**Hand-over after the visit: machine-tending robot**

The customer runs rows of lathes and mills, and has nobody to load them at night. He wants a self-driving base with a cabinet, two tray bays on top, and a six-axis collaborative arm with a gripper. It drives from machine to machine. We expect to sell 100 a year.

**Work**
- Parts weigh up to 7 kg, are 15 to 55 mm across the grip and up to 180 mm long. They are dry from the tray and oily from the machine.
- The grip must reach 1,050 mm from the arm's shoulder, to any side, without props on the floor.
- The vehicle stops up to 10 mm off its mark, and the hand must find the part all the same.
- Each tray carries 150 N on at least 240 × 340 mm. People fill the trays by hand, 650 to 850 mm above the floor.
- Other tools must fit the arm: ISO 9409-1-50-4-M6.

**Vehicle**
- Without the arm, at most 1,550 mm long and 650 mm wide.
- At most 400 kg with empty trays.
- At least 1.0 m/s on concrete. The drive must keep its grip over dips of 10 mm.
- Six hours' work at a mean of 400 W, then unattended charging within two hours from the customer's 48 V, 40 A chargers.

**People and surroundings**
- People walk and work beside it, from every side. ISO 3691-4 and ISO 10218-1 apply.
- With the power off, one person must be able to push it aside with 150 N, and to free somebody held by the arm.
- Coolant drips from the parts. It must not reach the electrics.

**Our means**
We assemble, wire and test in house, and have a small machine shop. Suppliers nearby offer castings, forgings, extrusions, sheet metal, welding, turning, milling, plastic and rubber moulding, printing, composites, coating and circuit boards.

# The design

**What the use asks for**

The hardest case is 7 kg at full stretch to one side. It loads the shoulder and tries to tip the vehicle. I reckon with 360 kg for the whole, of which the arm has 42 and the ballast 34.

**1. The arm stands mid-deck, on its own column**

At one end it would serve one tray well and the other badly. At the front it would also stand beyond the line about which the body tips forward, 200 mm ahead of the middle. In the middle, both bay centres lie 377 mm from its axis.

The load goes through a 20 mm aluminium platform, a 150 × 150 × 4 mm steel column, the cabinet floor and four of the posts under it, and through the 6 mm load plate into the chassis. The alternative is to carry the arm on the cabinet's 30 mm tube frame, but then door openings and skins lie in the load path. The column is 459 mm long. At 221 N m the column alone tilts by 221,000 × 459 / (210,000 × 8.3 million) = 0.06 mrad, or 0.07 mm at the grip.

**2. Two rockers keep the driven wheels down**

Two driven wheels and four castors fixed to one frame would leave a driven wheel hanging over a dip. So each driven wheel shares a rocker with the front castor on its side. The rocker swings ±2°, which lets wheel and castor differ by 480 × sin 2° = 17 mm.

- **Pivot, 200 mm ahead of the axle.** With the weight over the axle, the driven wheels carry 280/680 = 41 %. At a friction of 0.6 that grips with 0.41 × 360 × 9.81 × 0.6 = 870 N, and the motors' lasting push is 2 × 25/0.088 = 570 N. A pivot at 100 mm would grip better, but would take 360 × 9.81 × 0.1 = 350 N m from the estimated 780 N m that resist tipping forward. The arm's ramps ask for up to 450.
- **Rear castors, rigidly mounted.** A swinging rear beam would narrow the support against the arm. The price is that one rear castor can lift on a twisted floor, and the body then rocks under the arm. How far must be worked out for the customer's floors.

**3. Six joints of one pattern, in four sizes**

Each joint is a cartridge: strain wave reducer, frameless motor, spring brake, two encoders and a drive board round a hollow middle. One size throughout would save drawings. But size 32 reducers at J5 and J6 weigh 3.4 kg more each, which adds 59 N m at the shoulder, and only 42 are free.

| Axis | Size | Needs, holding 7 kg | Lasting / peak |
|---|---|---|---|
| J1 | 32 | 130 N m with its own rotor, to reach 120°/s in 0.5 s | 270 / 333 |
| J2 | 32 | 228 N m | 270 / 333 |
| J3 | 25 | 98 N m | 108 / 157 |
| J4 | 20 | 44 N m | 48 / 67 |
| J5 | 17 | 32 N m | 39 / 54 |
| J6 | 17 | 9 N m | 39 / 54 |

The needs are estimates from the link masses. For J2: 9.81 × (7 × 1.19 + 4 × 1.06 + 3 × 0.88 + 3 × 0.74 + 4 × 0.53 + 9 × 0.33) = 221 N m. With J4 turned through 90° the offset wrist reaches farther: J3 then needs its 98 N m, and J2 about 228. J2's motor gives 4.3 × 100 × 0.65 = 280 N m, and its brake holds 3.2 × 100 = 320. The crossed-roller output bearings take 580, 258, 187 and 124 N m of tilt by catalogue. A stop of J2 on its brake alone, which I put at up to 615 N m at the floor, may come close to J1's limit: the moment at that bearing is to be worked out, then tested.

A spoked 7075 flange with four strain gauges follows each reducer, so that the arm feels contact with a person.

**4. Cast links with the cables inside**

Cables outside the arm would catch on chucks and doors. One harness runs through all six hollow joints, with plugs and service loops at the seams of J1 to J4. The links are A356 sand castings with 4.5 mm walls (6 mm in the foot). A hundred of each don't pay for die-casting tools, and a cutter can't reach into the bent hollows. Mid upper arm, 221 N m gives 221,000 / (π × 55² × 4.5) = 5 MPa, so casting sets the wall.

**5. A gripper with one pinion and two racks**

Two racks on one pinion keep the jaws centred. The 4.5 N m motor on a 9 mm pitch radius gives each rack 250 N, 11 mm behind the middle of its rods. A round 55 mm part presses on the fingers 60 mm ahead of it. At a friction of 0.1 in the bushes, which lie 34 mm apart, each finger keeps 250 − 0.2 × (250 × 11 + 173 × 60)/34 = 173 N. On dry rubber, 2 × 173 × 0.6 = 208 N holds the 69 N part three times over. Each jaw moves ±12 mm, so the pads open from 13 to 61 mm. A camera with a ring light beside the jaws finds the part.

**6. Trays that drip outward**

Each tray lies on its bay's pan, located by two cone pins, with its top 761 mm up. What drips through a bay falls into a drip tray that overhangs the plate below. From there it runs over a ledge and down the outside of the cabinet. People beside the robot could slip on it, so gutters under the ledge must lead it into cans, within the 650 mm of width.

**7. Heavy things low, and drawn out lengthwise**

The 51.2 V, 60 Ah battery slides in from the rear into a floating connector. The base's electrics stand on one tray that is drawn out to the front. Each comes out with one skirt off, and the load plate stays bolted. Charging plates under the floor stay dead until a charger's voltage is sensed.

Four steel blocks of 195 × 85 × 65 mm, 8.5 kg each, are welded to the chassis floor as ballast: two ahead of the wheel drives, under the electrics tray, and two behind them, under the battery.

**8. Stopping and letting go**

Two 270° scanners at opposite corners see all round, but still sit too high. A broken field stops wheels and arm on their motors. Stop buttons and bumpers also drop two contactors and the brake supply. A standby battery feeds the wheel brakes' release button, and a pendant that frees one arm axis at a time.

**Bought**

Reducers, motors, brakes, encoders, bearings, wheel drives, castors, battery, scanners, cameras, controllers, switching edges, connectors and screws.

**Making**
- Chassis, ballast, rockers, load plate: S235, laser-cut, sawn or turned, welded, powder-coated. Rocker bores are finished after welding.
- Skins, doors, deck: 1.5 mm DC01, laser-cut, folded or rolled.
- Cabinet floor and waist plate: 15 mm 6061, routed.
- Links: sand-cast, milled at their ends, painted.
- Motor housings, torque flanges, rotor shafts: turned.
- Gripper: 6061, laser-cut or milled; brass racks, milled, and a steel pinion, hobbed.
- Port recesses: ABS, moulded. Seam bands and seals: pressed.

**Assembly**
1. Weld the chassis with its ballast, and coat it; add rockers, drives, wheels and castors.
2. Fit charging plates and battery socket, then load plate, top cover and scanners.
3. Slide in the electrics tray and battery; plug in and fit the skirts and hatches.
4. Bolt on cabinet floor, column and equipment plates, then frame, waist plate, doors and platform.
5. Lay in the drip trays, lower the hood, fit the bays.
6. Build each cartridge on the bench and screw it into its open link.
7. Join the links from the foot outward, plug the harness at the seams of J1 to J4, fit the bands and the gripper.

A joint is serviced by peeling its band, taking out the radial screws and parting the plug; the leads of J5 and J6 are undone under the wrist's cap.

**Check against the brief**
- Part weight, 7 kg: the pads hold dry parts, but J3 and J4 spare only 10 and 4 N m on estimated masses. The links must be weighed; heavier ones need larger joints. **Missed for heavy oily parts**: at a friction of 0.1 the pads hold 35 N. These need fingers shaped to the part, which go on with the same screws. They must come with every robot: with the threefold hold of dry parts, the pads carry only 35/3 = 12 N of oily part, or 1.2 kg.
- Part width 13 to 61 mm, for 15 to 55: met. The racks lie behind a round 55 mm part that is gripped across, so the fingers run on for 18 mm beyond their windows, which holds it 12.5 mm inside the pads' outer edge. With 8 mm it would be only 2.5 mm, and the part could slip out. Length: met, up to about 200 mm; beyond that the ring light is in the way.
- Reach: 490 + 375 + 140 + 180 = 1,185 mm against 1,050, met; J1's ±175° and J2's ±170° leave no side out.
- No props: to be tested. Without ballast I estimate 630 N m of resistance sideways at 327 kg, or 580 at 300 kg, against 450 from the ramps. A stop of J2 on its brake alone asks for 615, and could tip a vehicle of 300 kg. The 34 kg of ballast bring 327 kg to 360, which resists with 580 × 360/300 = 696 N m but takes longer to stop. Should the rest weigh only 300 kg, 580 × 334/300 = 646 N m remain.
- Finding parts 10 mm off: to be tested.
- Trays: 274 × 380 mm (240 × 340 asked) at 761 mm (650 to 850), met. Between its posts the 3 mm pan sees 75 × (183.5 − 68.5) = 8,600 N mm, or about 12 MPa of the sheet's 190, met.
- Tool face: four M6 on a 50 mm circle, 31.5 mm pilot, met.
- Length about 1,370 mm over the cameras, width 590 mm over handle and joint block: met as drawn, against 1,550 and 650. Gutters and cans must keep within the 650.
- Mass: 300 to 330 kg by estimate, 334 to 364 with the ballast, to be weighed.
- Speed: 13.6 rad/s × 0.088 m = 1.2 m/s against 1.0, met.
- Dips of 10 mm: not shown. With both driven wheels in one, the rockers tilt by 1.2° and the body by 0.5° the other way, which takes 1.7° of the 2°. The rest is 1 mm at the stop pin, which weld tolerances and tread wear can use up: the pin's hole in the chassis wall must be wider.
- Six hours: 3,072 Wh / 400 W = 7.7 h, met until the battery has aged to 2,400/3,072 = 78 %; then it must be replaced. Charging: 60/40 = 1.5 h, the last phase to be tested.
- Pushing: about 110 N by estimate, 110 × 360/300 = 132 N with the ballast, to be tested. Release of the arm: to be tested. Its pendant lies behind two square-key locks, which need knobs instead.
- Coolant, ISO 3691-4 and ISO 10218-1: **missed** until two changes are made, then to be tested. Coolant running down the back can enter the air outlets, so the gutters must catch it above them. The scanners look out over 250 mm up and miss ISO 3691-4's lying test body, 200 mm thick; they must sit lower. A dry floor for the people beside it: **missed** without the gutters.

One more trade-off: the lasting torques exceed the reducers' catalogue torques (178, 67, 40 and 24 N m), which hold for 2,000 rpm at the input without a pause. The arm needs the pauses of normal handling. Whether these give the reducers enough life is still to be calculated from the customer's cycle.

**It can still drop a part, wet the floor and overlook somebody lying there**

The shaped fingers, the gutters, the lower scanners, the knobs on the locks and the wider holes for the stop pins aren't yet in the model that follows. All of them hold up its release. The fingers' shape has to be worked out on the customer's parts. For the gutters it is their fall, their way round the corners, and the size of the cans, which depends on how much drips in a night.

design.py (build123d, millimetres) builds the pieces and their assembly, and ends with product, the parts list, where each made piece names the folder of its shop programs. Its other words: bodies: what moves as one, the first standing still; joins: how the copies of a body hold; joints: a tree, each at 0 in the pose drawn; stops: copies that meet at the end of a range; couples: gears, screws, belts and cables; rolls: how it runs on the floor; cables: drawn only; order: each copy with the way it comes from, and how far; show: about six seconds of the product at work; along: threaded on before the wire is fixed; carries: the load of its use; yearly: how many are made in a year; spec: the ratings, loads, sizes and flows of such a product; drives: what moves each axis; tools: tool points with their payload. Part 1 of 5:

FILE: design.py
"""Mobile manipulator: a self-driving base, a cabinet with two tray bays, and a six-axis collaborative arm with a gripper."""

import math
from contextlib import contextmanager
from types import SimpleNamespace as Sizes

from build123d import *


# ---- Threads and screws ----
# Every screw goes in with a medium thread locker; those in the arm's joints are of class 12.9.
PITCH = {2.5: 0.45, 3: 0.5, 4: 0.7, 5: 0.8, 6: 1, 8: 1.25, 10: 1.5}
CLEARANCE = {2.5: 2.9, 3: 3.4, 4: 4.5, 5: 5.5, 6: 6.6, 8: 9, 10: 11}
CAP_HEAD = {2.5: 4.5, 3: 5.5, 4: 7, 5: 8.5, 6: 10, 8: 13, 10: 16}  # ISO 4762
KEY = {2.5: 2, 3: 2.5, 4: 3, 5: 4, 6: 5, 8: 6, 10: 8}
SHOULDER_L = 5  # of the M5 shoulder screws
SUNK_HEAD = 2.24  # ISO 10642, in diameters
WASHER_M8 = (8.4, 21, 4)  # DIN 7349, thick enough to bridge a wide hole
RIVET_NUT = Sizes(m=5, d=7, length=10, head=10, t=1)
CLINCH_NUT = {3: (4.2, 6.3, 1.5), 4: (5.4, 7.9, 2), 5: (6.4, 8.7, 2)}  # shank, body and height

# ---- Body ----
LENGTH, WIDTH, CORNER = 1290, 560, 45
SKIN = 1.5
GROUND = 25  # clear under the chassis
BASE_TOP, CABINET_Z, WAIST_Z, DECK_Z = 238, 314, 680, 830

# ---- Base, outside ----
PLINTH_L, PLINTH_W = 1070, 384
HATCH = ((152, 206), (128, 56))  # half length and height, at the top and at the bottom
HATCH_NOTCH = ((62, 81), (86, 56))
HATCH_SILL, HATCH_GAP = 46, 1.5
RECESS_X, RECESS_RUN, RECESS_W, RECESS_DROP = (164, 484), 60, 48, 23
PORT_X, PORT_D = (272, 370), 19
LIGHT_Z, LIGHT_X, LIGHT_Y, LIGHT_SLANT = (136, 156), 561, 146, 8
DIFFUSER_T, LIGHT_LAP = 3, 5
POST_SCREW_X, POST_SCREW_Z, HATCH_SCREW_X, END_SCREW_Y = 482, (76, 177), 156, 104
BUMPER_H, BUMPER_T = 21, 11
JOINT_BLOCK_X, JOINT_BLOCK = 454, (46, 14)
LINK_GROOVE, LINK_GROOVE_AT = 3, 6  # in the block's back, for the lead that chains the two switching edges
SKIRT_PLUG, SKIRT_PLUG_AT = (24, 22, 14), (-120, 162)  # each half's length, width and height; where they meet on the end wall
SCANNER_AT, SCANNER_PCD = (584, 208), 58

# ---- Chassis and running gear
FLOOR_T, WALL_T, SHELF_T, LOAD_T, TAB_T = 6, 5, 10, 6, 6
FLOOR_TOP = GROUND + FLOOR_T
LOAD_Z = BASE_TOP - SKIN - LOAD_T
WALL_Y, WALL_X, BULKHEAD_X = 180, (-615, 400), (-65, 60, 570)
BLOCK, BLOCK_H, BLOCK_X = 25, 20, (-500, -170, 170, 385)
BLOCKS = [(x, side * (WALL_Y - BLOCK / 2)) for x in BLOCK_X for side in (-1, 1)]
POST_D, COLUMN_BOLTS = 30, 190
POSTS = [(i * x, k * y) for x, y in ((480, 110), (COLUMN_BOLTS / 2, COLUMN_BOLTS / 2)) for i in (-1, 1) for k in (-1, 1)]
WHEEL_D, WHEEL_W, TRACK = 176, 45, 480
AXLE_Z = WHEEL_D / 2
ROCKER_Y, ROCKER_T, ROCK = 196, 12, 2
PIVOT_X, PIVOT_D, PIVOT_BAR, PIVOT_SHOULDER = 200, 25, 30, 186.5  # the body tips forward about the pivot; the drive wheels carry two fifths of the weight
BOSS_D, BOSS_L, BUSH_OD, BUSH_FLANGE, END_FLOAT = 45, 36, 28, 1.5, 0.3
BOSS_Y, PIVOT_END = PIVOT_SHOULDER + BUSH_FLANGE + END_FLOAT / 2, PIVOT_SHOULDER + BOSS_L + 2 * BUSH_FLANGE + END_FLOAT
STOP_PIN_AT, STOP_PIN_D, STOP_PIN_L = (370, 138), 16, 32
GEARBOX_D, GEARBOX_FLANGE, GEARBOX_PCD, HUB_D, HUB_PCD, HUB_L = 80, (104, 8), 92, 56, 42, 24
CASTOR_AT, CASTOR_H, CASTOR_D, CASTOR_TRAIL, CASTOR_HOLES = (480, 190), 100, 75, 28, (70, 56)
CASTOR_PAD, CASTOR_CROWN = (110, 80), 4
SHELF_TOP = CASTOR_H + SHELF_T
BATTERY, BATTERY_X, BATTERY_STUDS = (530, 300, 112), -335, [(220, side * 162) for side in (-1, 1)]
BATTERY_FOOT, BATTERY_PLUG, BATTERY_SOCKET, BATTERY_SOCKET_HOLES = 4, (30, 70, 24), (38, 84, 36), 100
SOCKET_FUNNEL, SOCKET_COLLAR, SOCKET_FRAME_T = (4, 6), (8, 3), 8  # the funnel's width and depth; the collar's width and thickness
BATTERY_LEADS = ((8, -24), (8, 4), (4, 28))  # plus, minus and signals: diameter and place
BATTERY_Z, BATTERY_EAR_Z, BATTERY_EAR_HOLE = SHELF_TOP + BATTERY[2] / 2, 42, 12
BATTERY_PLAY = 3  # each way, in guides, forks and socket: as much as the welded chassis may be out
GUIDE_X, GUIDE_Z, GUIDE_FLARE = (-600, -140), 122, (60, 6)
MAGNETS = [(x, z) for x in (-119, 119) for z in (115, 180)]
HATCH_PINS, HATCH_PIN = [(-130, 148), (130, 148)], (6, 8)
CHARGER_X, CHARGER_HOLES = 480, (100, 80)
BALLAST, BALLAST_X, BALLAST_Y = (195, 85, 65), (-475, 320), 62.5  # clear of the air inlet, the castors and the charging leads
# The base's electrics stand on a tray that is drawn out to the front, on the two guards that shut the castors out.
DRAWER_X, DRAWER_Y, DRAWER_Z, DRAWER_T, DRAWER_BEND = (66, 562), 142, 106, 5, 7.5
DRAWER_LIP, DRAWER_SCREWS, TONGUE, TONGUE_Y = (160, 34), [(-55, 84), (55, 84)], (10, 30), 100
GUARD_X, GUARD_Y, GUARD_T = PIVOT_X + 25, 110, 3
TRAY_LEADS_Z, SIGNAL_LEADS_Z, POWER_LEADS_Z = 203, 213, 222  # the tray's own leads stay at the first level or lower, and pass under the chassis's at the other two
POWER_BOARD, POWER_BOARD_AT, POWER_BOARD_HOLES = (200, 130), (458, 40), (190, 120)
# boxed units: length, width, height, and where they stand
WHEEL_SERVO = Sizes(box=(70, 120, 32), at=[(112, -70.5), (112, 70.5)])
CONVERTER = Sizes(box=(95, 150, 40), at=[(204, 55)])
FUSE_BOX = Sizes(box=(110, 36, 40), at=[(504, -112)])
BRANCH_BOX = Sizes(box=(90, 36, 40), at=[(204, -112)])
PRECHARGE = Sizes(box=(90, 30, 35), at=[(204, -57)])
STANDBY = Sizes(box=(76, 70, 45), at=[(305, 60)])
SENSE_FUSE = Sizes(box=(40, 30, 24), at=[(415, -54)])
PLUG_BLOCK = Sizes(box=(100, 30, 30), at=[(505, -54)])
CONTACTOR = Sizes(box=(52, 44, 62), at=[(-108, -x) for x in (350, 285, 415)])  # turned across the body; 1 and 2 for the drives, 3 for charging

# ---- Cabinet, outside ----
PLATE_T, GROOVE, LEDGE_T = 15, 6, 2
SKIN_Z, BAND_Z = CABINET_Z + PLATE_T, WAIST_Z + PLATE_T
DOOR_X, DOOR_W, DOOR_H, DOOR_GAP, DOOR_RIM = 346, 350, 285, 2, 17
DOOR_Z = (SKIN_Z + WAIST_Z) / 2
DOOR_PIVOT, DOOR_OPENS = 9, 101.3
DOOR_WASHER, ROPE_R, ROPE_EYE, ROPE_SAG = 2, 120, 1.5, 92
LATCH_X, LOCK_SPAN, LOCK_D, LOCK_FLATS = 201, 205, 22, 20
HANDLE, HANDLE_HOLES = (96, 14, 16), 76
PANEL, PANEL_Z = (124, 152), 489
POCKET, POCKET_AT, POCKET_DEPTH = (91, 252), (-156, 544), 80
BAY_X, BAY_BACK, BAY_NOTCH, BAY_NOTCH_Z, BAY_FLOOR = (148, 606), 185, (144, 611), 766, 761
BAY_MID, BAY_W = sum(BAY_X) / 2, BAY_X[1] - BAY_X[0]
ACCESS, ACCESS_Z, ACCESS_SCREWS = (330, 92), 759, (318, 80)
RAIL_Y, RAIL_Z, RAIL = (-223, 150), 790, (12, 45)
RAIL_SCREWS = [(y, z) for y in (-174, 128) for z in (-12, 12)]
RAIL_END_SCREWS = [(y, z) for y in (-188, 142) for z in (-15, 15)]
LEAD_IN_L, LINER_NOTCH, RUNNER_NOSE = 53, (22, 26), 8
BEAM_Y, BEAM = (-200, 92), (22, 20, 12)
TRAY, TRAY_Y, TRAY_PINS = (274, 380, 10), -20, 300
MAT_T, TRAY_PIN = 2, (8, 7.5)
TRAY_STOP, TRAY_STOP_Y = (30, 38), -238
RUNNER_SCREW_Y = (-200, 120)
RUNNER_GROOVES, RUNNER_GROOVE, RUNNER_HOLES = [(13, -161), (13, 132)], (52, 3, 1.5), [(31, 89), (-6, 8)]  # x toward the wall
END_STOP, END_STOP_Y, END_STOP_SUNK = (34, 26, 37), 164, 3
STOP_BUTTONS = [(626, -144), (-606, 232)]  # the front one stands clear of the fingers when J2 alone bows the arm forward
CAMERAS = [(625, 0, 0), (-625, 0, 180), (0, -212, -90)]  # x, y and the way that it looks
BRACKET, BRACKET_PIVOT, BRACKET_ARC, CAMERA_TILT = (36, 78, 3), 24, 20, 8
DECK_HOLE_AT, DECK_HOLE_D = (10, 205), 66

# ---- Cabinet, inside
TUBE, TUBE_WALL, RAIL_L = 30, 2, 1190
FRAME_Y = WIDTH / 2 - SKIN - TUBE / 2
UPRIGHT_X, FRAME_SCREW_X = (162, 543), (-578, -80, 80, 578)
FRAME_SCREWS = [(x, side * FRAME_Y) for x in FRAME_SCREW_X for side in (-1, 1)]
BACK_SKIN_L = 1160
COLUMN, COLUMN_WALL, COLUMN_FLANGE = 150, 4, (230, 10)
PLATFORM, PLATFORM_TOP = (250, 290, 20), DECK_Z - 2
SHELF_X, EQUIPMENT_PLATE, EQUIPMENT_HOLES = 300, (320, 420, 6), (296, 380)
FAN, FAN_HOLES, FAN_AT, FILTER_H = (92, 25), 82.5, (60, -110), 10
MAIN_SWITCH_AT, MAIN_SWITCH, MAIN_SWITCH_HOLES, MAIN_SWITCH_STUDS = (-33, -115), (60, 44, 62), 48, 24
CHARGE_SOCKET, CHARGE_SOCKET_AT, CHARGE_SOCKET_HOLES = (36, 18, 45), (-100, -175), 48
PENDANT, PENDANT_Z, PENDANT_MAGNETS = (120, 56, 28), 560, (-40, 40)
ANTENNA = (100, 20, 1.5)
HARNESS_AT, HARNESS_D = (-105, -110), 40
ARM_CONTROL = Sizes(box=(260, 170, 110), at=[(0, 90)])
IO_UNIT = Sizes(box=(70, 50, 60), at=[(-70, -45)])
COMPUTER = Sizes(box=(200, 130, 65), at=[(0, 110)])
SAFETY_UNIT = Sizes(box=(90, 50, 100), at=[(-70, -30)])
ROUTER = Sizes(box=(90, 45, 30), at=[(70, -10)])
LINER_T, STRAP, PAN_T, RUNNER_W = 3, (30, 2), 3, 90
DRIP_L, DRIP_W, DRIP_RIM, DRIP_T = 470, WIDTH - 2 * GROOVE + 4, 6, 1  # the drip tray overhangs the waist plate
STRAP_X = [side * (BAY_MID + k * (BAY_W - RUNNER_W - 1) / 2) for side in (-1, 1) for k in (-1, 1)]
PAN_Z = BAY_FLOOR - TRAY[2] - PAN_T
STRAP_Z = BAND_Z + DRIP_T
PAN_POST = PAN_Z - STRAP_Z - STRAP[1]

# ---- Arm ----
FOOT_R, FOOT_H, FOOT_PCD, FOOT_FLANGE, FOOT_POCKET = 124, 168, 212, 14, 26
FOOT_INLET = (62, 58, 16)  # bearing, height and diameter of the cable inlet
SHOULDER_H, UPPER_ARM, FOREARM, WRIST_OFFSET, TOOL_REACH = 377, 490, 375, 160, 140
J2_SEAT, J3_SEAT, J4_SEAT, J5_SEAT, J6_SEAT = 84, 98, 188, 79, 54  # each from the axis that it crosses
WRIST_BACK, CAP_H, CAP_PCD = 44, 18, 78
CAP_GASKET_T, CAP_GASKET_SQUEEZE = 1, 0.2
LINK_WALL, SEAM_GAP, BAND_T = 4.5, 1, 1.2
MASTER_HOLE, MASTER_OFF = (3.5, 3), (8, 5)  # diameter and depth; how far from the seam band, on the seat's side and on the socket's
POSE = {"J1": 0, "J2": 38, "J3": 81, "J4": -18, "J5": -68, "J6": -4}
TRAVEL = {"J1": 175, "J2": 170, "J3": 150, "J4": 175, "J5": 175, "J6": 360}
# Each row of a link is an ellipse: a point on the inner side of the bend, one on the outer side, and the half thickness.
SHOULDER_ROWS = [(86, -224.5, -86, -224.5, 86), (86, -160, -86, -150, 86), (86, -112, -86, -60, 86), (86, -94, -86, 42, 86),
                 (89, -86, -40, 91, 88), (94, -86, 50, 88, 87), (99.5, -86, 99.5, 86, 86)]
UPPER_ARM_ROWS = [(100.5, 86, 100.5, -86, 86), (113, 86, 150, -86, 86), (126, 86, 228, -92, 88), (136, 104, 272, -42, 87),
                  (142, 145, 264, 70, 74), (137, 220, 254, 190, 61), (128, 320, 244, 320, 56), (120, 385, 239, 420, 61),
                  (112, 412, 238, 524, 69), (102, 420, 200, 561, 71), (93, 420, 130, 560, 70), (84.5, 420, 84.5, 560, 70)]
ELBOW_ROWS = [(83.5, 70, 83.5, -70, 70), (72, 70, 35, -70, 70), (61, 70, -30, -73, 71), (56, 82, -68, -30, 69),
              (55, 112, -62, 55, 62), (54, 160, -55, 140, 55), (54, 199.5, -54, 199.5, 54)]
FOREARM_ROWS = [(54, -174.5, -54, -174.5, 54), (54, -130, -54, -120, 54), (51, -88, -52, -50, 52), (52, -62, -52, 22, 52),
                (60, -52, -22, 52, 52), (75, -52, 40, 52, 52), (90.5, -52, 90.5, 52, 52)]

# ---- Joint cartridges
# The rear end (bearing, brake, encoders, board) comes in two sizes.
LARGE = Sizes(name="large", stem=25, flats=22.5, ring_seat=22, stem_bore=18, bearing=(25, 37, 7), bearing_no=6805, wave=(30.4, 0.4, 60),
              tube=16, tube_bore=13, tube_bearing=(15, 24, 5), tube_bearing_no=6802, brake=(66, 16), ear=3, pcd=76, m=3, hex=5.5,
              spacer=(20, 12), stud=8, ring=38, pole=1.5, board=94, skirt=86, wire=7, plug=37, hold=10)
SMALL = Sizes(name="small", stem=17, flats=15.5, ring_seat=16, stem_bore=13.6, bearing=(17, 26, 5), bearing_no=6803, wave=(21.4, 0.3, 40),
              tube=13, tube_bore=10, tube_bearing=(12, 21, 5), tube_bearing_no=6801, brake=(45, 14), ear=2, pcd=53, m=2.5, hex=4.5,
              spacer=(19, 12), stud=6, ring=29, pole=1.28, board=67, skirt=61, wire=5.5, plug=25, hold=8)
# The two larger motors are ordered with a faster winding than their frames' usual one, and draw more current for it.
# Each reducer is ordered with a centring spigot and a dowel hole in its output, and three threads in its flange; size 32 is of the high-torque series.
# rated lies under the reducer's largest average torque (281, 108, 49 and 39 N m), and under the motor's at an efficiency of 0.65;
# peak lies under its repeated peak (433, 157, 82 and 54), and under what the board's current gives.
# Each brake holds 1.3 times the joint's largest load or more, and slips before the reducer is overloaded.
# z runs toward the output, from the face on which the reducer's flange seats.
SIZE_32 = Sizes(no=32, rear=LARGE, shell=86, seam=16, series="high-torque hollow unit",
                flange=(147, 11), pcd=132, m=5, body=115, depth=32.5, out_z=25, in_z=-39.5, bore=36, shaft=44,
                out_d=97, out_pcd=72, out_m=5, out_n=12, pilot=82, in_d=54, in_pcd=45, in_m=4, grams=(3060, 900, 400), catalogue=178,
                motor=115, stack=25, stack_z=-45, winding=6.5, air=87, rotor=72, rim=2.8, motor_grams=(920, 367), motor_nm=4.3, rpm=2000, amps=23, slots=24, poles=28, leads=5.6,
                case=122, case_flange=5, wall_z=(-78, -87.5), lead_r=48, hub_l=31, collar=12, brake="large", brake_nm=3.2,
                disc=152, disc_z=35, spoke=(44, 14), radial=(6, 16, 12), screws=(25, 16),
                cable=6, ratio=100, speed=120, rated=270, peak=333)
SIZE_25 = Sizes(no=25, rear=LARGE, shell=70, seam=14, series="hollow unit",
                flange=(115, 9), pcd=102, m=4, body=90, depth=27.5, out_z=21, in_z=-33.5, bore=29, shaft=35,
                out_d=76, out_pcd=57, out_m=4, out_n=12, pilot=64, in_d=42, in_pcd=35.5, in_m=3, grams=(1428, 420, 200), catalogue=67,
                motor=85, stack=23, stack_z=-38, winding=5.5, air=63, rotor=51, rim=2.2, motor_grams=(460, 191), motor_nm=2.4, rpm=3000, amps=20, slots=18, poles=20, leads=4.3,
                case=95, case_flange=4, wall_z=(-68, -77.5), lead_r=37, hub_l=26, collar=10, brake="medium", brake_nm=1.6,
                disc=120, disc_z=30, spoke=(34, 11), radial=(5, 16, 8), screws=(20, 14),
                cable=5, ratio=100, speed=180, rated=108, peak=157)
SIZE_20 = Sizes(no=20, rear=SMALL, shell=54, seam=12, series="hollow unit",
                flange=(95, 8), pcd=84, m=3, body=74, depth=25.5, out_z=19, in_z=-31.5, bore=21, shaft=26,
                out_d=62, out_pcd=46, out_m=4, out_n=8, pilot=53, in_d=34, in_pcd=27.5, in_m=3, grams=(938, 276, 120), catalogue=40,
                motor=70, stack=10, stack_z=-35.5, winding=5, air=51, rotor=40, rim=2, motor_grams=(193, 72), motor_nm=0.75, rpm=3500, amps=7.2, slots=18, poles=20, leads=3.5,
                case=78, case_flange=3, wall_z=(-52, -59.5), lead_r=27.5, hub_l=16, collar=10, brake="small", brake_nm=0.6,
                disc=94, disc_z=28, spoke=(28.5, 7.5), radial=(4, 12, 8), screws=(20, 14),
                cable=5, ratio=100, speed=200, rated=48, peak=67)
SIZE_17 = Sizes(no=17, rear=SMALL, shell=52, seam=12, series="hollow unit",
                flange=(84, 7), pcd=74, m=3, body=64, depth=28.5, out_z=20, in_z=-35.5, bore=19, shaft=24,
                out_d=54, out_pcd=40, out_m=3, out_n=12, pilot=46, in_d=32, in_pcd=25.5, in_m=3, grams=(680, 200, 120), catalogue=24,
                motor=60, stack=10, stack_z=-39.5, winding=4.5, air=43, rotor=33, rim=1.8, motor_grams=(138, 54), motor_nm=0.5, rpm=4000, amps=5.5, slots=18, poles=20, leads=3.5,
                case=68, case_flange=3, wall_z=(-55.5, -63), lead_r=26, hub_l=16, collar=8, brake="light", brake_nm=0.4,
                disc=88, disc_z=28, spoke=(24.5, 7.5), radial=(4, 12, 8), screws=(16, 12),
                cable=5, ratio=120, speed=200, rated=39, peak=54)
JOINT_SIZES = (SIZE_32, SIZE_25, SIZE_20, SIZE_17)
BOLTS, BOARD_T, CABLE_PLATE_T, SEAL_PRESS = 12, 1.6, 2.5, 0.5
RING_H, RING_HUB, RING_GAP = 4, 1, 2  # of the encoder rings; the gap to the board holds the read head
TRACK_T, TRACK_PAIRS, TRACK_SPAN = 0.6, 32, 3.6  # a ring's two magnet tracks: how far they stand into that gap, the outer one's pole pairs, and how far apart they lie
SPIGOT_H, PILOT_DEPTH, CLOCK_PIN = 3.5, 3, (3, 10)  # between the reducer's output and the torque flange
WAVE_H, GAP_PAD_T, GAP_PAD_SQUEEZE, NOTCH_IN = 1.4, 0.5, 0.1, 2
JOURNAL_L, HARNESS_PLUG = 10, (14, 22)
HOLD_SUNK = 0.2  # the heads of the holding screws lie under the face on which the cartridge seats
GAUGE_FOOT, GAUGE_SOCKET, GAUGE_PLUG = (14, 6, 1), (7.5, 4.5, 4.5), (6.5, 3.5, 6)
for j in JOINT_SIZES:
    j.board_z = j.wall_z[1] - j.rear.ear - j.rear.spacer[0]  # the board's face toward the motor
    j.plate_z = j.board_z - BOARD_T - j.rear.spacer[1]
    j.stem_z, j.ring_z = j.board_z + RING_GAP, j.board_z - BOARD_T - RING_GAP - RING_H
    j.radial_z = (j.seam + SEAM_GAP + j.disc_z) / 2
    j.band_z = (j.seam - 3, j.disc_z + 0.5)
    j.gauge_r = j.rear.tube_bearing[0] / 2 + 6.5  # of the gauges' socket, between the cable tube and the output's screws
COLLAR_Z, COLLAR_BORE, TOOL_PCD, TOOL_BORE = 49, 70, 84, 12.5
TOOL_D, TOOL_ROOM, TOOL_SOCKET_D, TOOL_SOCKET_Z, TOOL_LEAD = 100, 62, 12, 60, 4
TOOL_FACE = TOOL_REACH - J6_SEAT
ISO_PCD, ISO_BOSS, ISO_PILOT, ISO_DEPTH, ISO_PIN = 50, 63, 31.5, 6, 6  # ISO 9409-1-50-4-M6
SLIP, TIGHT = 0.01, -0.02  # of a dowel's reamed hole: H7, and a press fit

# ---- Gripper: z toward the fingers, x along the back plate, y the way that the jaws run ----
ADAPTER, WEDGE, WEDGE_ANGLE = (70, 8), (64, 64, 26), 30
GRIP_X, GRIP_W, GRIP_L, GRIP_SIDE_T, GRIP_BACK_T, GRIP_T = (-55, 92), 64, 138, 5, 12, 8
GRIP_BACK_X, GRIP_AXIS, GRIP_MOTOR_Z = -80, 54, 94
MODULE, TEETH, RACK_GAPS, STROKE = 1, 18, 11, 12
RACK, RACK_Z, ROD_D, ROD_L, ROD_X, ROD_Z = (19, 40, 49), 104, 6, 75, 19, (112, 130)
RACK_BUSH = (8, 6)  # outside diameter and length
RACK_BUSH_BORE = 6.09  # as supplied; pressed into an H7 seat it closes to 6 E10, which runs on an m6 pin
SIDE_SEAM = (1.5, 0.5)  # width and depth of the grooves in the side plates
SIDE_SEAMS = [(-38, 52, GRIP_L + SIDE_SEAM[0]), (28, 52, GRIP_L + SIDE_SEAM[0]), (73, 14, 42)]  # x, and z from and to
SIDE_WINDOWS = [((34, 15), (62, 15), (34, 29)), ((34, 35), (80, 50), (34, 50))]
FINGER, FINGER_T, FINGER_SCREWS = (76, 40), 6, (14.5, 23)
FINGER_WINDOW = (44, 14, 15)  # width, height, and its middle from the finger's root; a round part of 55 bears beyond it
PAD_T, PINION_KEY = 1.5, (2, 5)  # the key's width, and the depth of its way from the axis

UP, DOWN = (Align.CENTER, Align.CENTER, Align.MIN), (Align.CENTER, Align.CENTER, Align.MAX)
CUT = Mode.SUBTRACT


# ======================================================================================================================
# Features that many pieces share
# ======================================================================================================================

def chamfered(profile):
    """The corners of a profile; a third number at a corner is its chamfer."""
    points = []
    for k, (r, z, *size) in enumerate(profile):
        if not size:
            points.append((r, z))
            continue
        for other in (profile[k - 1], profile[(k + 1) % len(profile)]):
            step = size[0] / math.dist((r, z), other[:2])
            points.append((r + (other[0] - r) * step, z + (other[1] - z) * step))
    return points


def turned(profile):
    """A profile of (radius, z) revolved about z."""
    with BuildPart() as piece:
        with BuildSketch(Plane.XZ):
            Polygon(*chamfered(profile), align=None)
        revolve(axis=Axis.Z)
    return piece.part


def sleeve(inside, outside, z0, z1):
    return turned([(inside / 2, z0), (outside / 2, z0), (outside / 2, z1), (inside / 2, z1)])


def drill(d, depth):
    """A hole down from each of the current locations."""
    Cylinder(d / 2, depth, align=DOWN, mode=CUT)


def tap(m, depth):
    """A blind thread, with its tapping hole running on."""
    drill(m, depth)
    drill(round(m - PITCH[m], 1), depth + 2 * PITCH[m])


def countersink(m, depth, sunk=0):
    """The hole for an ISO 10642 screw whose head lies so far under the face."""
    top, hole = SUNK_HEAD * m / 2 + sunk, CLEARANCE[m] / 2
    add(turned([(0, -depth), (hole, -depth), (hole, hole - top), (top + 0.2, 0.2), (0, 0.2)]), mode=CUT)


def facing(origin, z_dir, x_dir=None):
    """A place whose z points out of a face."""
    return Location(Plane(origin=origin, x_dir=x_dir, z_dir=z_dir))


def around(pcd, count, z=0, start=0, down=False):
    return [Rot(0, 0, start + k * 360 / count) * Pos(pcd / 2, 0, z) * Rot(180 * down, 0, 0) for k in range(count)]


def radially(radius, count, z):
    return [Rot(0, 0, (k + 0.5) * 360 / count) * Pos(radius, 0, z) * Rot(0, 90, 0) for k in range(count)]


def grid(dx, dy, x=0, y=0, z=0):
    return [Pos(x + i * dx / 2, y + k * dy / 2, z) for i in (-1, 1) for k in (-1, 1)]


# ======================================================================================================================
# Bought fasteners and small standard parts
# ======================================================================================================================

def shank(m, length):
    return [(0, -length), (m / 2, -length, 0.12 * m)]


def socket(across, z, depth):
    with BuildSketch(Plane.XY.offset(z)) as key:
        RegularPolygon(across / 2, 6, major_radius=False)
    extrude(key.sketch, amount=-depth, mode=CUT)


def make_cap_screw(m, length):
    with BuildPart() as screw:
        add(turned([*shank(m, length), (m / 2, 0), (CAP_HEAD[m] / 2, 0), (CAP_HEAD[m] / 2, m, 0.1 * m), (0, m)]))
        socket(KEY[m], m, 0.55 * m)
    return screw.part


def make_sunk_screw(m, length):
    with BuildPart() as screw:
        add(turned([*shank(m, length), (m / 2, -(SUNK_HEAD - 1) * m / 2), (SUNK_HEAD * m / 2, 0), (0, 0)]))
        socket({2.5: 1.5, 3: 2, 4: 2.5, 5: 3, 6: 4}[m], 0, 0.44 * m)
    return screw.part


def make_button_screw(m, length):
    head, high, key = {3: (5.7, 1.65, 2), 4: (7.6, 2.2, 2.5), 5: (9.5, 2.75, 3), 6: (10.5, 3.3, 4)}[m]
    with BuildPart() as screw:
        add(turned([*shank(m, length), (m / 2, 0), (head / 2, 0), (head / 2, 0.15 * high), (0.4 * head, 0.65 * high), (0.24 * head, high), (0, high)]))
        socket(key, high, 0.6 * high)
    return screw.part


def make_set_screw(m, length):
    with BuildPart() as screw:
        add(turned([*shank(m, length), (m / 2, 0), (0, 0)]))
        socket(m / 2, 0, 0.5 * m)
    return screw.part


def make_dowel(d, length):
    return turned([(0, 0), (d / 2, 0, 0.1 * d), (d / 2, length, 0.1 * d), (0, length)])


def make_washer():
    inside, outside, thick = WASHER_M8
    return sleeve(inside, outside, 0, thick)


def make_rivet_nut():
    nut = RIVET_NUT
    return turned([(nut.m / 2, -nut.length), (nut.d / 2, -nut.length, 0.4), (nut.d / 2, 0), (nut.head / 2, 0), (nut.head / 2, nut.t), (nut.m / 2, nut.t)])


def make_clinch_nut(m):
    shank_d, body_d, high = CLINCH_NUT[m]
    return turned([(m / 2, -0.9), (shank_d / 2, -0.9), (shank_d / 2, 0), (body_d / 2, 0), (body_d / 2, high), (m / 2, high)])


def make_shoulder_screw():
    """Its head bears on z = 0, and its shoulder ends at the work."""
    with BuildPart() as screw:
        add(turned([(0, -SHOULDER_L - 8), (2.5, -SHOULDER_L - 8, 0.5), (2.5, -SHOULDER_L), (3, -SHOULDER_L), (3, 0), (5, 0), (5, 4.5, 0.5), (0, 4.5)]))
        socket(3, 4.5, 2.5)
    return screw.part


def make_standoff(m, across, length, stud):
    """Hexagon spacer: its stud points down, its thread is in the top."""
    with BuildPart() as standoff:
        with BuildSketch():
            RegularPolygon(across / 2, 6, major_radius=False)
        extrude(amount=length)
        Cylinder(m / 2, stud, align=DOWN)
        with Locations((0, 0, length)):
            drill(m, standoff_depth(m, length))
    return standoff.part


def standoff_depth(m, length):
    return min(3 * m, length - 2)


def make_bearing_ring(bearing, outer):
    bore, outside, width = bearing
    split, balls, play = bore / 2 + 0.16 * (outside - bore), 0.35 * width, 0.05 * outer
    race = [(split + 4 * play, width), (split + 4 * play, width - balls - play), (split - 0.4 + play, width - balls - play),
            (split - 0.4 + play, balls + play), (split + 4 * play, balls + play), (split + 4 * play, 0)]
    seat = (outside if outer else bore) / 2
    return turned([(seat, 0), (seat, width), *race])


def make_wave_washer(rear):
    """Three waves, at its working height."""
    inside, thick, _ = rear.wave
    wave, turns = (WAVE_H - thick) / 2, [math.radians(10 * k) for k in range(36)]
    rim = lambda d: Edge.make_spline([(d / 2 * math.cos(a), d / 2 * math.sin(a), wave + wave * math.cos(3 * a)) for a in turns], periodic=True)
    with BuildPart() as washer:
        extrude(Face.make_surface_from_curves(rim(inside), rim(rear.bearing[1] - 0.4)), amount=thick, dir=(0, 0, 1))
    return washer.part


# ======================================================================================================================
# Joint cartridge
# ======================================================================================================================

def holding_screws(j, z):
    """Three screws from behind, between the bolts, keep reducer and motor housing together against the wave washer until the cartridge is in its link."""
    return around((j.case + j.flange[0]) / 2, 3, z, 180 / BOLTS, down=True)


def make_reducer_housing(j):
    (flange, thick), body, top = j.flange, j.body / 2, j.out_z - SPIGOT_H - 0.5
    with BuildPart() as housing:
        add(turned([(j.shaft / 2 + 0.45, -j.depth), (body - 0.015, -j.depth, 0.8), (body - 0.015, 0), (flange / 2, 0), (flange / 2, thick), (body, thick),
                    (body, top, 0.8), (j.out_d / 2 + 0.45, top), (j.out_d / 2 + 0.45, 2), (j.shaft / 2 + 0.45, 2)]))
        with Locations(around(j.pcd, BOLTS, thick)):
            drill(j.m + 0.5, thick)
        with Locations(holding_screws(j, 0)):
            drill(j.rear.m, thick)
    return housing.part


def clock_pin(j, z):
    """The dowel between a reducer's output and its torque flange stands between two screws."""
    return around(j.out_pcd, 1, z, 180 / j.out_n)


def make_reducer_output(j):
    inner, spigot, foot = j.shaft / 2 + 0.45, j.pilot / 2 - 0.015, j.out_z - SPIGOT_H
    with BuildPart() as output:
        add(turned([(inner, 2.3), (j.out_d / 2, 2.3, 0.5), (j.out_d / 2, foot, 0.5), (spigot, foot), (spigot, j.out_z, 0.4), (inner, j.out_z)]))
        with Locations(around(j.out_pcd, j.out_n, j.out_z)):
            drill(j.out_m, 1.5 * j.out_m)
        with Locations(clock_pin(j, j.out_z)):
            drill(CLOCK_PIN[0] + 2 * SLIP, CLOCK_PIN[1] / 2)
    return output.part


def make_wave_generator(j):
    neck = -j.depth - 0.4
    with BuildPart() as shaft:
        add(turned([(j.bore / 2, j.in_z), (j.in_d / 2, j.in_z), (j.in_d / 2, neck), (j.shaft / 2, neck), (j.shaft / 2, j.out_z + 1, 0.5), (j.bore / 2, j.out_z + 1)]))
        with Locations(around(j.in_pcd, 6, j.in_z, down=True)):
            drill(j.in_m, 4.5)
    return shaft.part


def make_stator(j):
    """Lamination stack, with the end windings standing out at both ends."""
    front, back, inner, outer = j.stack_z, j.stack_z - j.stack, j.air / 2 + 1.3, j.motor / 2 - j.rim
    with BuildPart() as stator:
        add(turned([(j.air / 2, back), (inner, back), (inner, back - j.winding, 1.3), (outer, back - j.winding, 1.3), (outer, back), (j.motor / 2 - 0.02, back),
                    (j.motor / 2 - 0.02, front), (outer, front), (outer, front + j.winding, 1.3), (inner, front + j.winding, 1.3), (inner, front), (j.air / 2, front)]))
        with Locations(around(j.air, j.slots, (front + back) / 2)):
            Box(2.4, 1.2, j.stack, mode=CUT)  # slot mouths
    return stator.part


def make_rotor(j):
    with BuildPart() as rotor:
        add(sleeve(j.rotor, j.air - 1.2, j.stack_z - j.stack - 2, j.stack_z + 2))
        with Locations(around(j.air - 1.2, j.poles, j.stack_z - j.stack / 2)):
            Box(4, 0.5, j.stack + 4, mode=CUT)  # between the magnets
    return rotor.part


def motor_housing_profile(j):
    """A cup: the reducer's pilot, the stator's seat and the bearing's H7 seat lie in line. The skirt behind it takes the board's heat to the link."""
    (inner, rear), seat, shoulder = j.wall_z, j.rear.bearing[1] / 2 + 0.011, j.stack_z - j.stack
    floor, end, case = inner - j.rear.bearing[2] - WAVE_H, j.board_z + GAP_PAD_T - GAP_PAD_SQUEEZE, j.case / 2 - 0.06
    skirt = max(j.rear.board / 2 + 0.5, j.lead_r + j.rear.wire / 2 + 2)
    outside = [(skirt, end, 0.4), (skirt, rear), (case, rear, 1)] if skirt < case - 2 else [(case, end, 0.4)]
    step = [(j.body / 2, -j.depth - 1), (j.motor / 2, -j.depth - 1, 0.5)] if j.body > j.motor else []
    return [(seat - 2.3, rear), (j.rear.skirt / 2, rear), (j.rear.skirt / 2, end, 0.3), *outside, (case, -j.case_flange), (j.flange[0] / 2, -j.case_flange, 0.5),
            (j.flange[0] / 2, 0, 0.5), (j.body / 2, 0, 0.6), *step, (j.motor / 2, shoulder), (j.motor / 2 - j.rim + 1, shoulder), (j.motor / 2 - j.rim + 1, inner),
            (seat, inner, 0.4), (seat, floor), (seat - 2.3, floor)]


def make_motor_housing(j):
    with BuildPart() as housing:
        add(turned(motor_housing_profile(j)))
        with Locations(around(j.pcd, BOLTS)):
            drill(CLEARANCE[j.m], j.case_flange)
        with Locations(holding_screws(j, -j.case_flange)):
            countersink(j.rear.m, j.case_flange, HOLD_SUNK)
        with Locations(around(j.rear.pcd, 3, j.wall_z[0])):
            drill(j.rear.m, j.wall_z[0] - j.wall_z[1])
        with Locations(around(2 * j.lead_r, 1, j.wall_z[0], 180)):  # motor leads
            drill(j.rear.wire - 0.5, j.wall_z[0] - j.board_z)
        with Locations(facing((0, j.rear.skirt / 2 - 1, j.stem_z + RING_H / 2 + 0.5), (0, -1, 0))):  # for the key of the motor encoder's set screw
            drill(4.5, j.case / 2)
    return housing.part


def rotor_shaft_profile(j):
    stem, hub_end, stop, face, bore = j.rear.stem / 2, j.in_z - j.hub_l, j.stack_z + 2, j.in_z + 2, j.rear.stem_bore / 2
    ring_seat, ring_stop = j.rear.ring_seat / 2 - 0.015, j.stem_z + RING_H
    return [(bore, j.stem_z), (ring_seat, j.stem_z, 0.3), (ring_seat, ring_stop), (stem - 0.25, ring_stop), (stem - 0.25, j.wall_z[1]), (stem + 0.005, j.wall_z[1] + 1),
            (stem + 0.005, j.wall_z[0]), (stem + 1.2, j.wall_z[0]), (stem + 1.2, hub_end), (j.rotor / 2 - 0.015, hub_end, 0.4), (j.rotor / 2 - 0.015, stop),
            (j.rotor / 2 + 2, stop), (j.rotor / 2 + 2, face, 0.4), (j.in_d / 2 + 0.01, face, 0.4), (j.in_d / 2 + 0.01, j.in_z), (j.bore / 2, j.in_z),
            (j.bore / 2, hub_end + 5), (bore, hub_end + 5)]


def make_rotor_shaft(j):
    with BuildPart() as shaft:
        add(turned(rotor_shaft_profile(j)))
        with Locations(around(j.in_pcd, 6, j.in_z)):
            drill(j.in_m + 0.3, j.hub_l)
        with Locations([(side * (j.rear.flats / 2 + 2), 0, j.wall_z[1]) for side in (-1, 1)]):  # two flats drive the brake's disc
            Box(4, j.rear.stem, j.wall_z[1] - j.stem_z, align=DOWN, mode=CUT)
    return shaft.part


def torque_flange_profile(j):
    """The pilot lies in the hub, inside the spokes; the rim clears the reducer's body by 1 or more."""
    front, rim, hub = j.seam + SEAM_GAP, max(sum(j.spoke), j.body / 2) + 1, j.rear.tube_bearing[0] / 2 + 0.025
    return [(rim, front, 0.4), (j.disc / 2 - 0.06, front, 0.4), (j.disc / 2 - 0.06, j.disc_z, 0.8), (hub, j.disc_z, 0.4), (hub, j.out_z + 1.5, 0.6),
            (j.shaft / 2 + 1, j.out_z + 1.5), (j.shaft / 2 + 1, j.out_z), (j.pilot / 2, j.out_z), (j.pilot / 2, j.out_z - PILOT_DEPTH, 0.4), (rim, j.out_z - PILOT_DEPTH)]


def torque_windows(j):
    """Four slots, which leave the spokes that bend under torque."""
    radius, width = j.spoke[0] + j.spoke[1] / 2, j.spoke[1]
    half = 45 - math.degrees(width / radius)
    with BuildSketch() as windows:
        for k in range(4):
            with BuildLine(mode=Mode.PRIVATE) as path:
                CenterArc((0, 0), radius, 45 + 90 * k - half, 2 * half)
            SlotArc(path.wire(), width)
    return windows.sketch


def make_torque_flange(j):
    m, length, count = j.radial
    engaged = length - (j.shell - BAND_T - 0.4 - j.disc / 2)
    with BuildPart() as flange:
        add(turned(torque_flange_profile(j)))
        extrude(torque_windows(j), amount=j.disc_z, dir=(0, 0, 1), mode=CUT)
        with Locations(around(j.out_pcd, j.out_n, j.disc_z)):
            drill(CLEARANCE[j.out_m], j.disc_z)
        with Locations(clock_pin(j, j.disc_z)):
            drill(CLOCK_PIN[0] + TIGHT, j.disc_z)
        with Locations(around(j.pcd, 4, j.disc_z, 360 / count)):  # the reducer's screws come out through these, four at a time
            drill(CAP_HEAD[j.m] + 0.5, j.disc_z)
        with Locations(radially(j.disc / 2, count, j.radial_z)):
            tap(m, math.ceil(engaged + 1.5 * PITCH[m]))
    return flange.part


def cable_tube_profile(j):
    """Both ends are alike. At the rear the output encoder's ring is shut in between the shoulder and the tube's bearing."""
    bore, journal, body = j.rear.tube_bore / 2, j.rear.tube_bearing[0] / 2 - 0.005, j.rear.tube / 2
    return [(bore, j.plate_z), (journal, j.plate_z, 0.3), (journal, j.plate_z + JOURNAL_L), (body, j.plate_z + JOURNAL_L),
            (body, j.disc_z - JOURNAL_L), (journal, j.disc_z - JOURNAL_L), (journal, j.disc_z, 0.3), (bore, j.disc_z)]


def make_cable_tube(j):
    return turned(cable_tube_profile(j))


def ring_screw(seat):
    """The place of the set screw that holds an encoder ring on its seat."""
    return facing((0, seat / 2 + 4, RING_H / 2), (0, 1, 0))


def make_encoder_ring(rear, seat, hub=0):
    """A steel carrier, with the magnet tracks on its face toward the board."""
    face = RING_H if hub else -TRACK_T
    with BuildPart() as ring:
        add(sleeve(seat + 0.01, rear.ring, 0, RING_H))
        add(sleeve(rear.ring_seat + 0.01, rear.ring, face, face + TRACK_T))
        if hub:  # it bears on the bearing's inner ring only
            add(sleeve(seat + 0.01, seat + 2.6, -hub, 0))
        with Locations(ring_screw(seat) * Pos(0, 0, -5)):
            Cylinder(2.5 / 2, rear.ring / 2, align=UP, mode=CUT)
    return ring.part


def make_brake_magnet(rear):
    """Coil, springs, armature and end plate; three ears lie on z = 0, and the body stands on them."""
    (d, high), hub = rear.brake, rear.stem / 2 + 3.5
    with BuildPart() as brake:
        with BuildSketch():
            Circle(d / 2)
            with PolarLocations(rear.pcd / 2 - 4, 3):
                SlotCenterToCenter(8, 2.8 * rear.m)
            with PolarLocations(rear.pcd / 2, 3):
                Circle(CLEARANCE[rear.m] / 2, mode=CUT)
        extrude(amount=rear.ear)
        Cylinder(d / 2, high, align=UP)
        add(turned([(0, 0), (hub, 0), (hub, rear.ear), (d / 2 - 4, rear.ear), (d / 2 - 4, rear.ear + 2.4), (hub, rear.ear + 2.4), (hub, high), (0, high)]), mode=CUT)
    return brake.part


def make_brake_disc(rear):
    """Its hub floats along the shaft's flats."""
    hub, rim = rear.stem / 2 + 3, rear.brake[0] / 2 - 5
    with BuildPart() as disc:
        add(turned([(0, 1), (hub, 1), (hub, rear.ear + 0.2), (rim, rear.ear + 0.2), (rim, rear.ear + 2.2), (hub, rear.ear + 2.2), (hub, 11), (0, 11)]))
        with BuildSketch():
            Circle(rear.stem / 2 - 0.22)
            Rectangle(rear.flats + 0.06, rear.stem, mode=Mode.INTERSECT)
        extrude(amount=11, mode=CUT)
    return disc.part


def make_drive_board(rear):
    with BuildPart() as board:
        with BuildSketch():
            Circle(rear.board / 2)
            Circle(rear.tube / 2 + 1.5, mode=CUT)
            with PolarLocations(rear.pcd / 2, 3):
                Circle(rear.m / 2 + 0.1, mode=CUT)
            with Locations((NOTCH_IN - rear.board / 2, 0)):  # motor and brake leads pass here
                Circle(rear.wire, mode=CUT)
        extrude(amount=BOARD_T)
    return board.part


def make_gap_pad(rear):
    """Heat-conducting silicone, 3 W/m K, between the board's rim and the housing's skirt."""
    with BuildPart() as pad:
        with BuildSketch():
            Circle(rear.board / 2)
            Circle(rear.skirt / 2, mode=CUT)
            with Locations((-rear.board / 2, 0)):
                Rectangle(4 * rear.wire, 2 * rear.wire, mode=CUT)
        extrude(amount=GAP_PAD_T)
    return pad.part


def make_cable_plate(rear):
    """A hub for the tube's bearing on three arms, to which the cable is tied."""
    _, outside, width = rear.tube_bearing
    with BuildPart() as plate:
        with BuildSketch() as outline:
            Circle(outside / 2 + 2)
            with PolarLocations(rear.pcd / 4, 3):
                SlotCenterToCenter(rear.pcd / 2, 3 * rear.m)
            fillet(outline.vertices().filter_by(lambda corner: Vector(corner).length < outside / 2 + 2.1), 3.5)
            with PolarLocations(rear.pcd / 2, 3):
                Circle(CLEARANCE[rear.m] / 2, mode=CUT)
            with PolarLocations(rear.pcd / 2 - 7, 3):
                Circle(1.5, mode=CUT)
        extrude(amount=CABLE_PLATE_T)
        Cylinder(outside / 2 + 2, width - 1, align=DOWN)
        add(turned([(0, 1 - width), (outside / 2 + 0.295, 1 - width), (outside / 2 - 0.005, 1.3 - width), (outside / 2 - 0.005, 0), (outside / 2 - 1.5, 0),
                    (outside / 2 - 1.5, CABLE_PLATE_T), (0, CABLE_PLATE_T)]), mode=CUT)
    return plate.part


def make_harness_plug(male):
    """One half of a keyed in-line connector; the halves meet at z = 0."""
    r, length = HARNESS_PLUG[0] / 2, HARNESS_PLUG[1]
    if male:
        return turned([(0, -6), (r - 2.1, -6, 0.5), (r - 2.1, 0), (r, 0), (r, length - 8), (r - 2.5, length), (0, length)])
    return turned([(0, -length), (r - 2.5, -length), (r, 8 - length), (r, 0), (r - 2, 0, 0.5), (r - 2, -6), (0, -6)])


def make_seam_seal(j):
    """A face seal; its lip is drawn into the next link's end face by as much as it is bent."""
    outer, face = j.shell - 4, j.seam + SEAM_GAP / 2
    return turned([(outer - 3.5, face - 4), (outer, face - 4), (outer, face - 2), (outer - 2.2, face - 2), (outer - 0.5, face + SEAL_PRESS),
                   (outer - 1.6, face + SEAL_PRESS), (outer - 3.5, face - 2)])


def make_seam_band(j):
    return sleeve(2 * (j.shell - BAND_T) + 0.04, 2 * j.shell, j.band_z[0] + 0.2, j.band_z[1] - 0.2)


def make_strain_gauge():
    with BuildPart() as gauge:
        Box(6, 4, 0.3, align=UP)
    return gauge.part


def make_gauge_socket():
    """The gauges are wired into a bridge on the pads of its foot."""
    with BuildPart() as header:
        Box(*GAUGE_FOOT, align=UP)
        Box(*GAUGE_SOCKET, align=UP)
        with Locations((0, 0, GAUGE_FOOT[2])):
            Box(GAUGE_PLUG[0] + 0.1, GAUGE_PLUG[1] + 0.1, GAUGE_PLUG[2], align=UP, mode=CUT)
    return header.part


def make_gauge_plug():
    """Small enough for the torque flange's bore, which goes over it."""
    with BuildPart() as plug:
        with Locations((0, 0, GAUGE_FOOT[2])):
            Box(*GAUGE_PLUG, align=UP)
        chamfer(plug.edges().group_by(Axis.Z)[0], 0.3)
    return plug.part


# ======================================================================================================================
# Arm links. A link has a seat, in which a cartridge is screwed, and a socket, which goes over a torque flange.
# ======================================================================================================================

def port(size, seat, origin, z_dir, x_dir=(0, 0, 1), master=0):
    """master: the bearing of its mastering hole. A gauge with two pins goes into the holes of both links at one angle only, and gives the joint its zero."""
    return Sizes(j=size, seat=seat, at=facing(origin, z_dir, x_dir), master=master)


FOOT_PORTS = [port(SIZE_32, False, (0, 0, FOOT_H), (0, 0, -1), (-1, 0, 0))]
SHOULDER_PORTS = [port(SIZE_32, True, (0, FOOT_H - SHOULDER_H, 0), (0, -1, 0), master=-90), port(SIZE_32, True, (J2_SEAT, 0, 0), (1, 0, 0))]
UPPER_ARM_PORTS = [port(SIZE_32, False, (J2_SEAT, 0, 0), (1, 0, 0)), port(SIZE_25, True, (J3_SEAT, UPPER_ARM, 0), (-1, 0, 0))]

ELBOW_PORTS = [port(SIZE_25, False, (J3_SEAT, 0, 0), (-1, 0, 0)), port(SIZE_20, True, (0, J4_SEAT, 0), (0, 1, 0), master=90)]
FOREARM_PORTS = [port(SIZE_20, False, (0, J4_SEAT - FOREARM, 0), (0, 1, 0)), port(SIZE_17, True, (J5_SEAT, 0, 0), (1, 0, 0))]
WRIST_PORTS = [port(SIZE_17, False, (J5_SEAT - WRIST_OFFSET, 0, 0), (1, 0, 0)), port(SIZE_17, True, (0, J6_SEAT, 0), (0, 1, 0), master=-90)]
COLLAR_PORTS = [port(SIZE_17, False, (0, 0, 0), (0, 0, 1), (1, 0, 0))]
SEAM_TURN = Rot(0, 0, 7)  # keeps the seam of a round cut off the loft's own seams
WRIST_REAR, CAP_SEAT_R = facing((0, -WRIST_BACK, 0), (0, -1, 0), (0, 0, 1)), SIZE_17.shell - 7.5


def port_bore(p):
    """The steps of a seat or a socket as (radius, z), from the link's end face inward."""
    j = p.j
    if p.seat:
        face, room = j.seam - SEAM_GAP / 2, j.flange[0] / 2 + 0.5
        return [(j.shell - 4, face), (j.shell - 4, face - 3), (room, face - 3), (room, -j.case_flange), (j.case / 2, -j.case_flange), (j.case / 2, -j.case_flange - j.collar)]
    return [(j.disc / 2, j.seam + SEAM_GAP / 2), (j.disc / 2, j.disc_z), (j.disc / 2 - 3, j.disc_z), (j.disc / 2 - 3, j.disc_z + 4)]


def port_boss(p):
    """The thick ring that a link's hollow leaves at its end."""
    (_, face), *_, (radius, end) = port_bore(p)
    way, flat = (1, radius + 2.2 * p.j.m) if p.seat else (-1, radius)
    return turned([(0, face + 9 * way), (p.j.shell - 1, face + 9 * way), (p.j.shell - 1, end - 8 * way), (flat, end), (0, end)]).moved(p.at * SEAM_TURN)


def band_groove(p):
    """Radius and floor of the step for the seam band; on the seat's side the band runs free."""
    return (p.j.shell - BAND_T - 0.4, p.j.band_z[0]) if p.seat else (p.j.shell - BAND_T, p.j.band_z[1])


def master_hole(p):
    z = p.j.band_z[0] - MASTER_OFF[0] if p.seat else p.j.band_z[1] + MASTER_OFF[1]
    with Locations(p.at * Rot(0, 0, p.master) * facing((p.j.shell + 4, 0, z), (1, 0, 0))):
        drill(MASTER_HOLE[0], MASTER_HOLE[1] + 4)


def machine_port(p):
    j, steps, way = p.j, port_bore(p), 1 if p.seat else -1
    (mouth, face), (radius, end), (groove, floor) = steps[0], steps[-1], band_groove(p)
    with Locations(p.at * SEAM_TURN):
        add(turned([(0, face + way), (mouth + 1.5, face + way), (mouth, face - 0.5 * way), *steps[1:-1], (radius, end - way), (0, end - way)]), mode=CUT)
        add(sleeve(2 * groove, 2 * groove + 20, floor, face + way), mode=CUT)
    with Locations(p.at):
        if p.seat:
            with Locations(around(j.pcd, BOLTS, -j.case_flange)):
                drill(j.m, j.collar + 1)
        else:
            with Locations(radially(groove, j.radial[2], j.radial_z)):
                countersink(j.radial[0], groove - mouth + 1, 0.4)
    master_hole(p)


def smoothed(rows):
    """Rounds the corners of the rows' outline, twice."""
    for _ in range(2):
        cut = [tuple(a + (b - a) * f for a, b in zip(p, q)) for p, q in zip(rows, rows[1:]) for f in (0.25, 0.75)]
        rows = [rows[0], *cut, rows[-1]]
    return rows


def limb(rows, wall=0):
    """A loft through elliptical sections that fan round each bend; with a wall, the hollow inside it."""
    rows, sections = smoothed(rows), []
    for k, row in enumerate(rows):
        before, after = rows[max(k - 1, 0)], rows[min(k + 1, len(rows) - 1)]
        ends = [Vector(row[0], row[1]), Vector(row[2], row[3])]
        moved = []
        for i in (0, 1):
            normal = Vector(before[2 * i + 1] - after[2 * i + 1], after[2 * i] - before[2 * i]).normalized()
            moved.append(ends[i] + normal * math.copysign(wall, normal.dot(ends[1 - i] - ends[i])))
        middle, across, up = (moved[0] + moved[1]) / 2, (moved[0] - moved[1]) / 2, Vector(0, 0, row[4] - wall)
        ways = (across, up, -across, -up, across)
        sections.append(Wire([Edge.make_bezier(middle + a, middle + a + b, middle + b, weights=[1, math.sqrt(0.5), 1]) for a, b in zip(ways, ways[1:])]))
    return Solid.make_loft(sections)


def hollow(room, ports):
    return room.cut(*[port_boss(p) for p in ports])


def cast_link(rows, ports):
    with BuildPart() as link:
        add(limb(rows))
        add(hollow(limb(rows, LINK_WALL), ports), mode=CUT)
        for p in ports:
            machine_port(p)
    return link.part


def make_shoulder():
    return cast_link(SHOULDER_ROWS, SHOULDER_PORTS)


def make_upper_arm():
    return cast_link(UPPER_ARM_ROWS, UPPER_ARM_PORTS)


def make_elbow():
    return cast_link(ELBOW_ROWS, ELBOW_PORTS)


def make_forearm():
    return cast_link(FOREARM_ROWS, FOREARM_PORTS)


def wrist_body(wall=0):
    """A tapering barrel about the last axis, with a neck toward the forearm."""
    r, seam = SIZE_17.shell - wall, SIZE_17.seam
    neck = J5_SEAT - WRIST_OFFSET + seam + SEAM_GAP / 2
    with BuildPart() as body:
        with BuildSketch():
            with BuildLine():
                back = -WRIST_BACK + 2 * wall
                barrel = Spline((r - 8, back), (r - 2.5, 0), (r - 0.4, 40), (r, J6_SEAT + seam - SEAM_GAP / 2))
                Polyline(barrel @ 1, (0, (barrel @ 1).Y), (0, back), barrel @ 0)
            make_face()
        revolve(axis=Axis.Y)
        add(turned([(0, neck), (r, neck), (r, neck + 17), (r - 8.5, neck + 42), (r - 16, neck + 58), (0, neck + 58)]).rotate(Axis.Y, 90))
    return body.part


def wrist_room():
    """The hollow leaves a full wall under the cap's seat and round its three threads, on the neck's side too."""
    with BuildPart() as room:
        add(hollow(wrist_body(LINK_WALL), WRIST_PORTS))
        with Locations(WRIST_REAR * SEAM_TURN * Pos(0, 0, -LINK_WALL)):
            Cylinder(CAP_SEAT_R + LINK_WALL, CAP_H, align=UP, mode=CUT)
        with Locations(WRIST_REAR), Locations(around(CAP_PCD, 3)):
            drill(10, 2 * LINK_WALL - 0.2)
    return room.part


def make_wrist():
    with BuildPart() as wrist:
        add(wrist_body())
        add(wrist_room(), mode=CUT)
        for p in WRIST_PORTS:
            machine_port(p)
        with Locations(WRIST_REAR):
            drill(SIZE_17.case, 2 * LINK_WALL + 1)
            Cylinder(CAP_SEAT_R, CAP_H, align=UP, mode=CUT)
            with Locations(around(CAP_PCD, 3)):
                tap(3, 6)
    return wrist.part


def make_wrist_cap():
    rim, foot = CAP_SEAT_R - 0.5, CAP_GASKET_T - CAP_GASKET_SQUEEZE
    with BuildPart() as cap:
        with BuildSketch(Plane.XZ) as section:
            Polygon((0, CAP_H - 3), (rim - 16, CAP_H - 4), (rim - 10, 7), (rim - 10, foot), (rim - 1, foot), (rim, 2.5), (rim - 3, CAP_H - 2), (0, CAP_H), align=None)
            fillet(section.vertices().sort_by_distance((rim - 3, CAP_H - 2))[0], 12)
        revolve(axis=Axis.Z)
        with Locations(around(CAP_PCD, 3, CAP_H)):
            drill(CLEARANCE[3], CAP_H)
            drill(6, CAP_H - 3)
    return cap.part


def make_cap_gasket():
    """Shuts coolant and dust out of the wrist"""
    with BuildPart() as gasket:
        with BuildSketch():
            Circle(CAP_SEAT_R - 1)
            Circle(SIZE_17.case / 2, mode=CUT)
            with PolarLocations(CAP_PCD / 2, 3):
                Circle(CLEARANCE[3] / 2, mode=CUT)
        extrude(amount=CAP_GASKET_T)
    return gasket.part


def foot_body():
    """The foot's outside as cast, with a pocket for each of its four bolts."""
    neck, top = SIZE_32.shell, FOOT_H - SIZE_32.seam - SEAM_GAP / 2
    with BuildPart() as body:
        with BuildSketch(Plane.XZ) as section:
            Polygon((0, 0), (FOOT_R + 0.2, 0), (FOOT_R, 8), (FOOT_R - 1.2, 9), (FOOT_R - 2.8, 86), (neck + 0.6, 122), (neck, top), (0, top), align=None)
            fillet(section.vertices().sort_by_distance((FOOT_R - 2.8, 86))[0], 45)
            fillet(section.vertices().sort_by_distance((neck + 0.6, 122))[0], 18)
        revolve(axis=Axis.Z)
        with BuildSketch(Plane.XY.offset(FOOT_FLANGE)):
            with PolarLocations(FOOT_PCD / 2 + 20, 4):
                SlotCenterToCenter(40, FOOT_POCKET - 2)
        extrude(amount=top, taper=-1.2, mode=CUT)
    return body.part


def foot_room():
    wall = 6
    with BuildPart() as room:
        add(turned([(0, -1), (FOOT_R - 40, -1), (FOOT_R - 40, FOOT_FLANGE - 4), (FOOT_R - 1.2 - wall, FOOT_FLANGE - 4, 4), (FOOT_R - 2.8 - wall, 82, 12),
                    (SIZE_32.disc / 2 - 3, 124), (SIZE_32.disc / 2 - 3, FOOT_H - SIZE_32.disc_z - 4), (0, FOOT_H - SIZE_32.disc_z - 4)]))
        with BuildSketch():
            with PolarLocations(FOOT_PCD / 2 + 20, 4):
                SlotCenterToCenter(40, FOOT_POCKET + 2 * wall)
        extrude(amount=FOOT_H, mode=CUT)
    return room.part


FOOT_INLET_AT = Rot(0, 0, FOOT_INLET[0]) * Pos(FOOT_R - 2.2, 0, FOOT_INLET[1]) * Rot(0, 90, 0)
FOOT_DOWELS = around(FOOT_PCD, 2, start=135)


def make_foot():
    with BuildPart() as foot:
        add(foot_body())
        add(foot_room(), mode=CUT)
        machine_port(FOOT_PORTS[0])
        with Locations(around(FOOT_PCD, 4, FOOT_FLANGE)):
            drill(CLEARANCE[10], FOOT_FLANGE)
        with Locations([at * Pos(0, 0, FOOT_FLANGE - 3) for at in FOOT_DOWELS]):
            drill(8.03, FOOT_FLANGE)
        with Locations(FOOT_INLET_AT * Pos(0, 0, 1)):  # cable inlet
            drill(FOOT_INLET[2], 10)
    return foot.part


COLLAR_PIN = Pos(TOOL_PCD / 2, 0, COLLAR_Z)  # clocks the tool flange
